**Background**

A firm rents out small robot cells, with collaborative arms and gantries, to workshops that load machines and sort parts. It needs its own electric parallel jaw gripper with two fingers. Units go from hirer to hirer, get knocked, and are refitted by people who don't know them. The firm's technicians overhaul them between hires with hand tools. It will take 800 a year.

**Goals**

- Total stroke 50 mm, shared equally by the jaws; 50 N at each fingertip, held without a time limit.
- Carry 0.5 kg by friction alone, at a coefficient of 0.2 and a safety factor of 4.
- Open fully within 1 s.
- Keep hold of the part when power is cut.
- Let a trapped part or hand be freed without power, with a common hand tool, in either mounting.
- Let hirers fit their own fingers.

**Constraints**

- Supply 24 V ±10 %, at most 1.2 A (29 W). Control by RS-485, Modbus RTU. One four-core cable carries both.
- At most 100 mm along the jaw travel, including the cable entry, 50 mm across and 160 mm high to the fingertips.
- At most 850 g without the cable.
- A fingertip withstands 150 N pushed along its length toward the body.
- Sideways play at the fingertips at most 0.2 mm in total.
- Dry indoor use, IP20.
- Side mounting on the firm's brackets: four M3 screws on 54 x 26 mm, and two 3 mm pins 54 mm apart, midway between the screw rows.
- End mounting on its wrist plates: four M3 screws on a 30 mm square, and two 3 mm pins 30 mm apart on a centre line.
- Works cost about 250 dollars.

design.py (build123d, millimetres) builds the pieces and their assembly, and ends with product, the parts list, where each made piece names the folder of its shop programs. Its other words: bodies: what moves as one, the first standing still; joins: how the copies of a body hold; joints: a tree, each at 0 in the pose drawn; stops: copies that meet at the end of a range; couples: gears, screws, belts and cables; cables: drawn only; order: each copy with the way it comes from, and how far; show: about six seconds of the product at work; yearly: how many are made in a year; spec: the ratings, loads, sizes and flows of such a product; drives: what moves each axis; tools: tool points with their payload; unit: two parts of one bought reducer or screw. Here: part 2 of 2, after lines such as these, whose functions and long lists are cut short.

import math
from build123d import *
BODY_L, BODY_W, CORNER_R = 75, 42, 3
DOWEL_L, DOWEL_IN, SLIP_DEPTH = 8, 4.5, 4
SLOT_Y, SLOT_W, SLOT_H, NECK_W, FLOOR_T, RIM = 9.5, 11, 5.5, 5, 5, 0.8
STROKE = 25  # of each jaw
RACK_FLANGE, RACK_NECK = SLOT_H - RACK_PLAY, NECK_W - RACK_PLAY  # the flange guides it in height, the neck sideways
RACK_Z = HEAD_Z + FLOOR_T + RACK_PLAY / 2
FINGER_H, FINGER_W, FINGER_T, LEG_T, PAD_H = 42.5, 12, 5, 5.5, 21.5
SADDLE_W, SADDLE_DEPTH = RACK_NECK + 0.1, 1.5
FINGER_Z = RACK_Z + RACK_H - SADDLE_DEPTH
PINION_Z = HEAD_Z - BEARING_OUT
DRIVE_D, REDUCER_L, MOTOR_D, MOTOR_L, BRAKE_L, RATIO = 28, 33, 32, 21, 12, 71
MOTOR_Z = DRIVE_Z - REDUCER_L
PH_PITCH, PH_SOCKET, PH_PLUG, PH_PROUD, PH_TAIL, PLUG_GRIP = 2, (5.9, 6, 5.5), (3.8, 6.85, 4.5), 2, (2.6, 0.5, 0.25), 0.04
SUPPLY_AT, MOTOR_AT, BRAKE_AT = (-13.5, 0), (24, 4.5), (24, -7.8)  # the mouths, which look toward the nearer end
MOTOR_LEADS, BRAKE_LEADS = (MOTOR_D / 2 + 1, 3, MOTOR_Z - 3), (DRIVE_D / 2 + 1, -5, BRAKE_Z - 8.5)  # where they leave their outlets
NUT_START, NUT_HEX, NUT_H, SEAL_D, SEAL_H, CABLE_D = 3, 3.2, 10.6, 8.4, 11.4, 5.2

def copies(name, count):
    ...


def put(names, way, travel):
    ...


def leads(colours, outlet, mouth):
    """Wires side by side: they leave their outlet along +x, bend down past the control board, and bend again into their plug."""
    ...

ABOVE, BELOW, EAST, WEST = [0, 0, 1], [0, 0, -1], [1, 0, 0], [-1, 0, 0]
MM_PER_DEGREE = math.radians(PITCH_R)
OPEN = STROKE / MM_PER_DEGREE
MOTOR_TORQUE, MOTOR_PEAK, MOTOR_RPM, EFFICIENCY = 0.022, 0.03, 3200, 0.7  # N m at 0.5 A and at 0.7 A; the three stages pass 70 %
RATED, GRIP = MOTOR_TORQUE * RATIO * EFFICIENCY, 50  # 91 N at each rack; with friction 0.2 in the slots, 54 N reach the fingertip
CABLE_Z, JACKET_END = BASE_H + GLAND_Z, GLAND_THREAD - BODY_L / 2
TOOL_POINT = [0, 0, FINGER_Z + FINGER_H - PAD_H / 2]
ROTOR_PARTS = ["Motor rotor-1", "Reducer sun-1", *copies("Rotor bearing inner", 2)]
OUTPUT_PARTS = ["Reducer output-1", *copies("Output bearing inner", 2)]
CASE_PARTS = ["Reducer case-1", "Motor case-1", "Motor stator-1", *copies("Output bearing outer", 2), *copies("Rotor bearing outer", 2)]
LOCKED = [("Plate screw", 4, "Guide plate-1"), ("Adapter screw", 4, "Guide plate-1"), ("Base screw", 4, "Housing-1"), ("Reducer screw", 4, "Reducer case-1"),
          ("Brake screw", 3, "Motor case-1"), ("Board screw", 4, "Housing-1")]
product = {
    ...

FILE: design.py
    "joins": [
        ["Pinion-1", "Reducer output-1", "glue"],  # retaining compound, which sets with the bearing seated in the adapter; the flat carries the torque
        ["Pinion bearing inner-1", "Pinion-1", "press"],
        ["Brake hub-1", "Motor rotor-1", "glue"],
        ["Magnet holder-1", "Motor rotor-1", "glue"],
        ["Encoder magnet-1", "Magnet holder-1", "glue"],
        ["Jaw dowel-1", "Rack-1", "glue"],  # retaining compound
        ["Jaw dowel-2", "Rack-2", "glue"],
        *[[name, "Housing-1", "press"] for name in copies("Body dowel", 4)],
        ["Body dowel-5", "Drive adapter-1", "press"],
        *[[name, "Guide plate-1", "press"] for name in copies("Stop pin", 2)],
        ["Lamp window-1", "Housing-1", "press"],
        # Every screw is set with medium threadlocker, and comes out again with a key or driver
        *[[name, tapped_piece, "glue"] for screw, count, tapped_piece in LOCKED for name in copies(screw, count)],
        *[[f"Finger screw-{k + 1}", f"Rack-{k // 2 + 1}", "glue"] for k in range(4)],
        ["Label-1", "Housing-1", "glue"],  # self-adhesive
        *[[f"{name}-1", "Control board-1", "solder"] for name in ("Supply socket", "Motor socket", "Brake socket", "Status lamp")],
        # The plugs hold by their contacts and friction latches, and pull out by hand
        *[[f"{name} plug-1", f"{name} socket-1", "press"] for name in ("Supply", "Motor", "Brake")],
    ],
    "joints": [  # slots and teeth run in grease
        {"name": "grip", "type": "hinge", "on": "frame", "moves": "pinion", "at": [0, 0, PINION_Z], "axis": ABOVE, "range": [0, OPEN]},
        {"name": "rotor", "type": "hinge", "on": "frame", "moves": "rotor", "at": [0, 0, MOTOR_Z], "axis": ABOVE},
        {"name": "front jaw", "type": "slide", "on": "frame", "moves": "front jaw", "at": [0, -SLOT_Y, RACK_Z + RACK_FLANGE / 2], "axis": EAST, "range": [0, STROKE]},
        {"name": "rear jaw", "type": "slide", "on": "frame", "moves": "rear jaw", "at": [0, SLOT_Y, RACK_Z + RACK_FLANGE / 2], "axis": WEST, "range": [0, STROKE]},
    ],
    "couples": [
        {"follows": "rotor", "drive": "grip", "ratio": RATIO, "between": ["Reducer sun-1", "Reducer output-1"], "unit": True},
        {"follows": "front jaw", "drive": "grip", "ratio": MM_PER_DEGREE, "between": ["Rack-1", "Pinion-1"]},
        {"follows": "rear jaw", "drive": "grip", "ratio": MM_PER_DEGREE, "between": ["Rack-2", "Pinion-1"]},
    ],
    "stops": [
        {"joint": "front jaw", "at": 0, "between": ["Finger-1", "Finger-2"]},
        {"joint": "rear jaw", "at": 0, "between": ["Finger-2", "Finger-1"]},
        {"joint": "front jaw", "at": STROKE, "between": ["Rack-1", "Stop pin-1"]},
        {"joint": "rear jaw", "at": STROKE, "between": ["Rack-2", "Stop pin-2"]},
    ],
    "drives": [{"joint": "grip", "by": ["Motor stator-1", "Motor rotor-1"], "rated": RATED,
                "peak": MOTOR_PEAK * RATIO * EFFICIENCY, "speed": 6 * MOTOR_RPM / RATIO, "brake": True}],
    # Moment limit: under load the bare pads bear at their heel, and at friction 0.2 hold 0.06 N m about the jaws' travel; more needs shaped fingers
    "tools": [{"on": "Finger-1", "at": TOOL_POINT, "payload_kg": 0.5}],
    # Supply rails
    #   24 V, 1.2 A at most: from the robot's supply by the brown and blue cores to the supply plug, then fuse, reverse diode and surge clamp.
    #   3.3 V, 0.15 A at most: from the step-down converter on the control board, for controller, transceiver, encoder and lamps.
    # Loads and signals
    #   Motor, 0.5 A, peak 0.7 A: three-phase bridge DRV8313 (2.5 A) with a shunt in each leg; three leads to the motor plug (2 A).
    #   Winding thermistor, 10k: two more leads to the motor plug; the controller cuts back the current from 100 C.
    #   Brake, 24 V 0.06 A: low-side transistor with a freewheel diode; two leads to the brake plug.
    #   Encoder MA702, 3.3 V 12 mA: on the control board beside the ring magnet, read over SPI; it has no lead.
    #   RS-485, Modbus RTU: white (A) and black (B) cores from the supply plug to a fail-safe transceiver that bears 70 V, with clamps, bias and a terminator on a jumper.
    #   Grip: the jaws close onto the part and home at a quarter of their speed.
    #   Hold: the brake stays open and the motor keeps its current, so the jaws follow a part that settles, and the encoder reports one that is lost.
    #   Stop: the cell's stop button cuts the 24 V; the bridge goes dead, and the brake closes and keeps the jaws where they are.
    #   Release without power: a screwdriver through the middle of the base turns the rotor against the brake; each turn opens the jaws by 1.
    # The supply cable runs on to the robot; its free end goes out through the gland from inside, so its plug stays on.
    "cables": [
        {"d": CABLE_D, "finish": "black rubber", "through": [
            ["frame", [-82, 0, CABLE_Z + 3.5], [1, 0, -0.3]], ["frame", [-58, 0, CABLE_Z], EAST],
            ["frame", [-BODY_L / 2 - SEAL_H, 0, CABLE_Z], EAST], ["frame", [JACKET_END, 0, CABLE_Z], EAST]]},
        *leads(("brown", "blue", "white", "black"), (JACKET_END, 0, CABLE_Z), SUPPLY_AT),
        *leads(("yellow", "green", "blue", "white", "white"), MOTOR_LEADS, MOTOR_AT),
        *leads(("red", "black"), BRAKE_LEADS, BRAKE_AT),
    ],
    "order": [
        {"group": "drive", "steps": [
            {"put": [*CASE_PARTS, *OUTPUT_PARTS, *ROTOR_PARTS]},
            put("Brake hub-1", BELOW, 20),
            put("Magnet holder-1", BELOW, 15),
            put("Encoder magnet-1", BELOW, 10),
            put(["Brake body-1", "Brake disc-1"], BELOW, 20),  # over magnet and holder, and off again the same way
            put(copies("Brake screw", 3), BELOW, 20),
            {"group": "adapter", "steps": [{"put": ["Drive adapter-1"]}, put("Body dowel-5", ABOVE, 10)]},
            put("@adapter", ABOVE, 20),
            put(copies("Reducer screw", 4), ABOVE, 20),
            {"group": "gear", "steps": [{"put": ["Pinion-1"]}, put(["Pinion bearing outer-1", "Pinion bearing inner-1"], BELOW, 10)]},
            put("@gear", ABOVE, 15)]},
        {"group": "head", "steps": [
            {"put": ["Guide plate-1"]},
            put(copies("Stop pin", 2), BELOW, 12),
            put("@drive", BELOW, 15),  # the slots are still empty; the bearing and the dowel place it
            put(copies("Adapter screw", 4), BELOW, 80),
            # Both racks are pushed up to the pinion and wound in together by the slotted shaft; they are timed when both tails come flush at once
            put("Rack-1", WEST, 50),
            put("Rack-2", EAST, 50)]},
        {"group": "controller", "steps": [
            {"put": ["Control board-1"]},
            put(["Supply socket-1", "Motor socket-1", "Brake socket-1"], BELOW, 10),
            put("Status lamp-1", ABOVE, 10)]},
        {"group": "bottom", "steps": [{"put": ["Base-1"]}, put("Thermal pad-1", ABOVE, 10)]},
        {"put": ["Housing-1"]},
        put(["Body dowel-1", "Body dowel-2"], ABOVE, 10),
        put(["Body dowel-3", "Body dowel-4"], BELOW, 10),
        put("Lamp window-1", WEST, 10),
        put(["Gland body-1", "Gland seal-1", "Gland nut-1"], WEST, 15),  # the cable goes in while the housing is empty
        put("@head", ABOVE, 80),
        put(copies("Plate screw", 4), BELOW, 90),
        put("@controller", BELOW, 20),  # the three plugs hang out below it, and go in with the base still off
        put(copies("Board screw", 4), BELOW, 15),
        {"put": ["Supply plug-1"], "path": [[-PH_PLUG[1], 0, 0], [0, 0, -10]]},
        {"put": ["Motor plug-1", "Brake plug-1"], "path": [[PH_PLUG[1] - PH_PROUD + 0.5, 0, 0], [0, 0, -10]]},
        put("@bottom", BELOW, 20),
        put(copies("Base screw", 4), BELOW, 15),
        put(copies("Jaw dowel", 2), ABOVE, 10),
        put("Finger-1", ABOVE, 10),
        {"put": ["Finger-2"], "path": [[0, 0, DOWEL_L - DOWEL_IN + SADDLE_DEPTH - 1], [-50, 0, 0]]},  # its rib passes under the other's crank
        put(copies("Finger screw", 4), ABOVE, 50),
        put("Label-1", WEST, 10),
    ],
    "show": [
        {"light": True, "seconds": 0.5},
        {"move": {"grip": OPEN}, "seconds": 1.2},
        {"move": {"grip": 0.4 * OPEN}, "seconds": 1.2},
        {"move": {"grip": 0.4 * OPEN}, "seconds": 0.8},
        {"move": {"grip": OPEN}, "seconds": 1},
        {"move": {"grip": 0}, "seconds": 1.3},
    ],
    "spec": {
        "grams": 680,
        "volts": 24, "watts": 29, "ip": 20,
        # Each jaw gets half of the drive's torque
        "work": [{"drive": "grip", "by": "motor", "out": jaw, "travel": STROKE, "newtons": GRIP, "rated": 1000 * RATED / 2} for jaw in ("front jaw", "rear jaw")],
        "loads": [{"on": "Finger-1", "newtons": GRIP, "way": EAST, "at": TOOL_POINT}, {"on": "Finger-2", "newtons": GRIP, "way": WEST, "at": TOOL_POINT},
                  {"on": "Finger-1", "newtons": 150, "way": BELOW, "at": [FINGER_T / 2, 0, FINGER_Z + FINGER_H]}],
    },
}
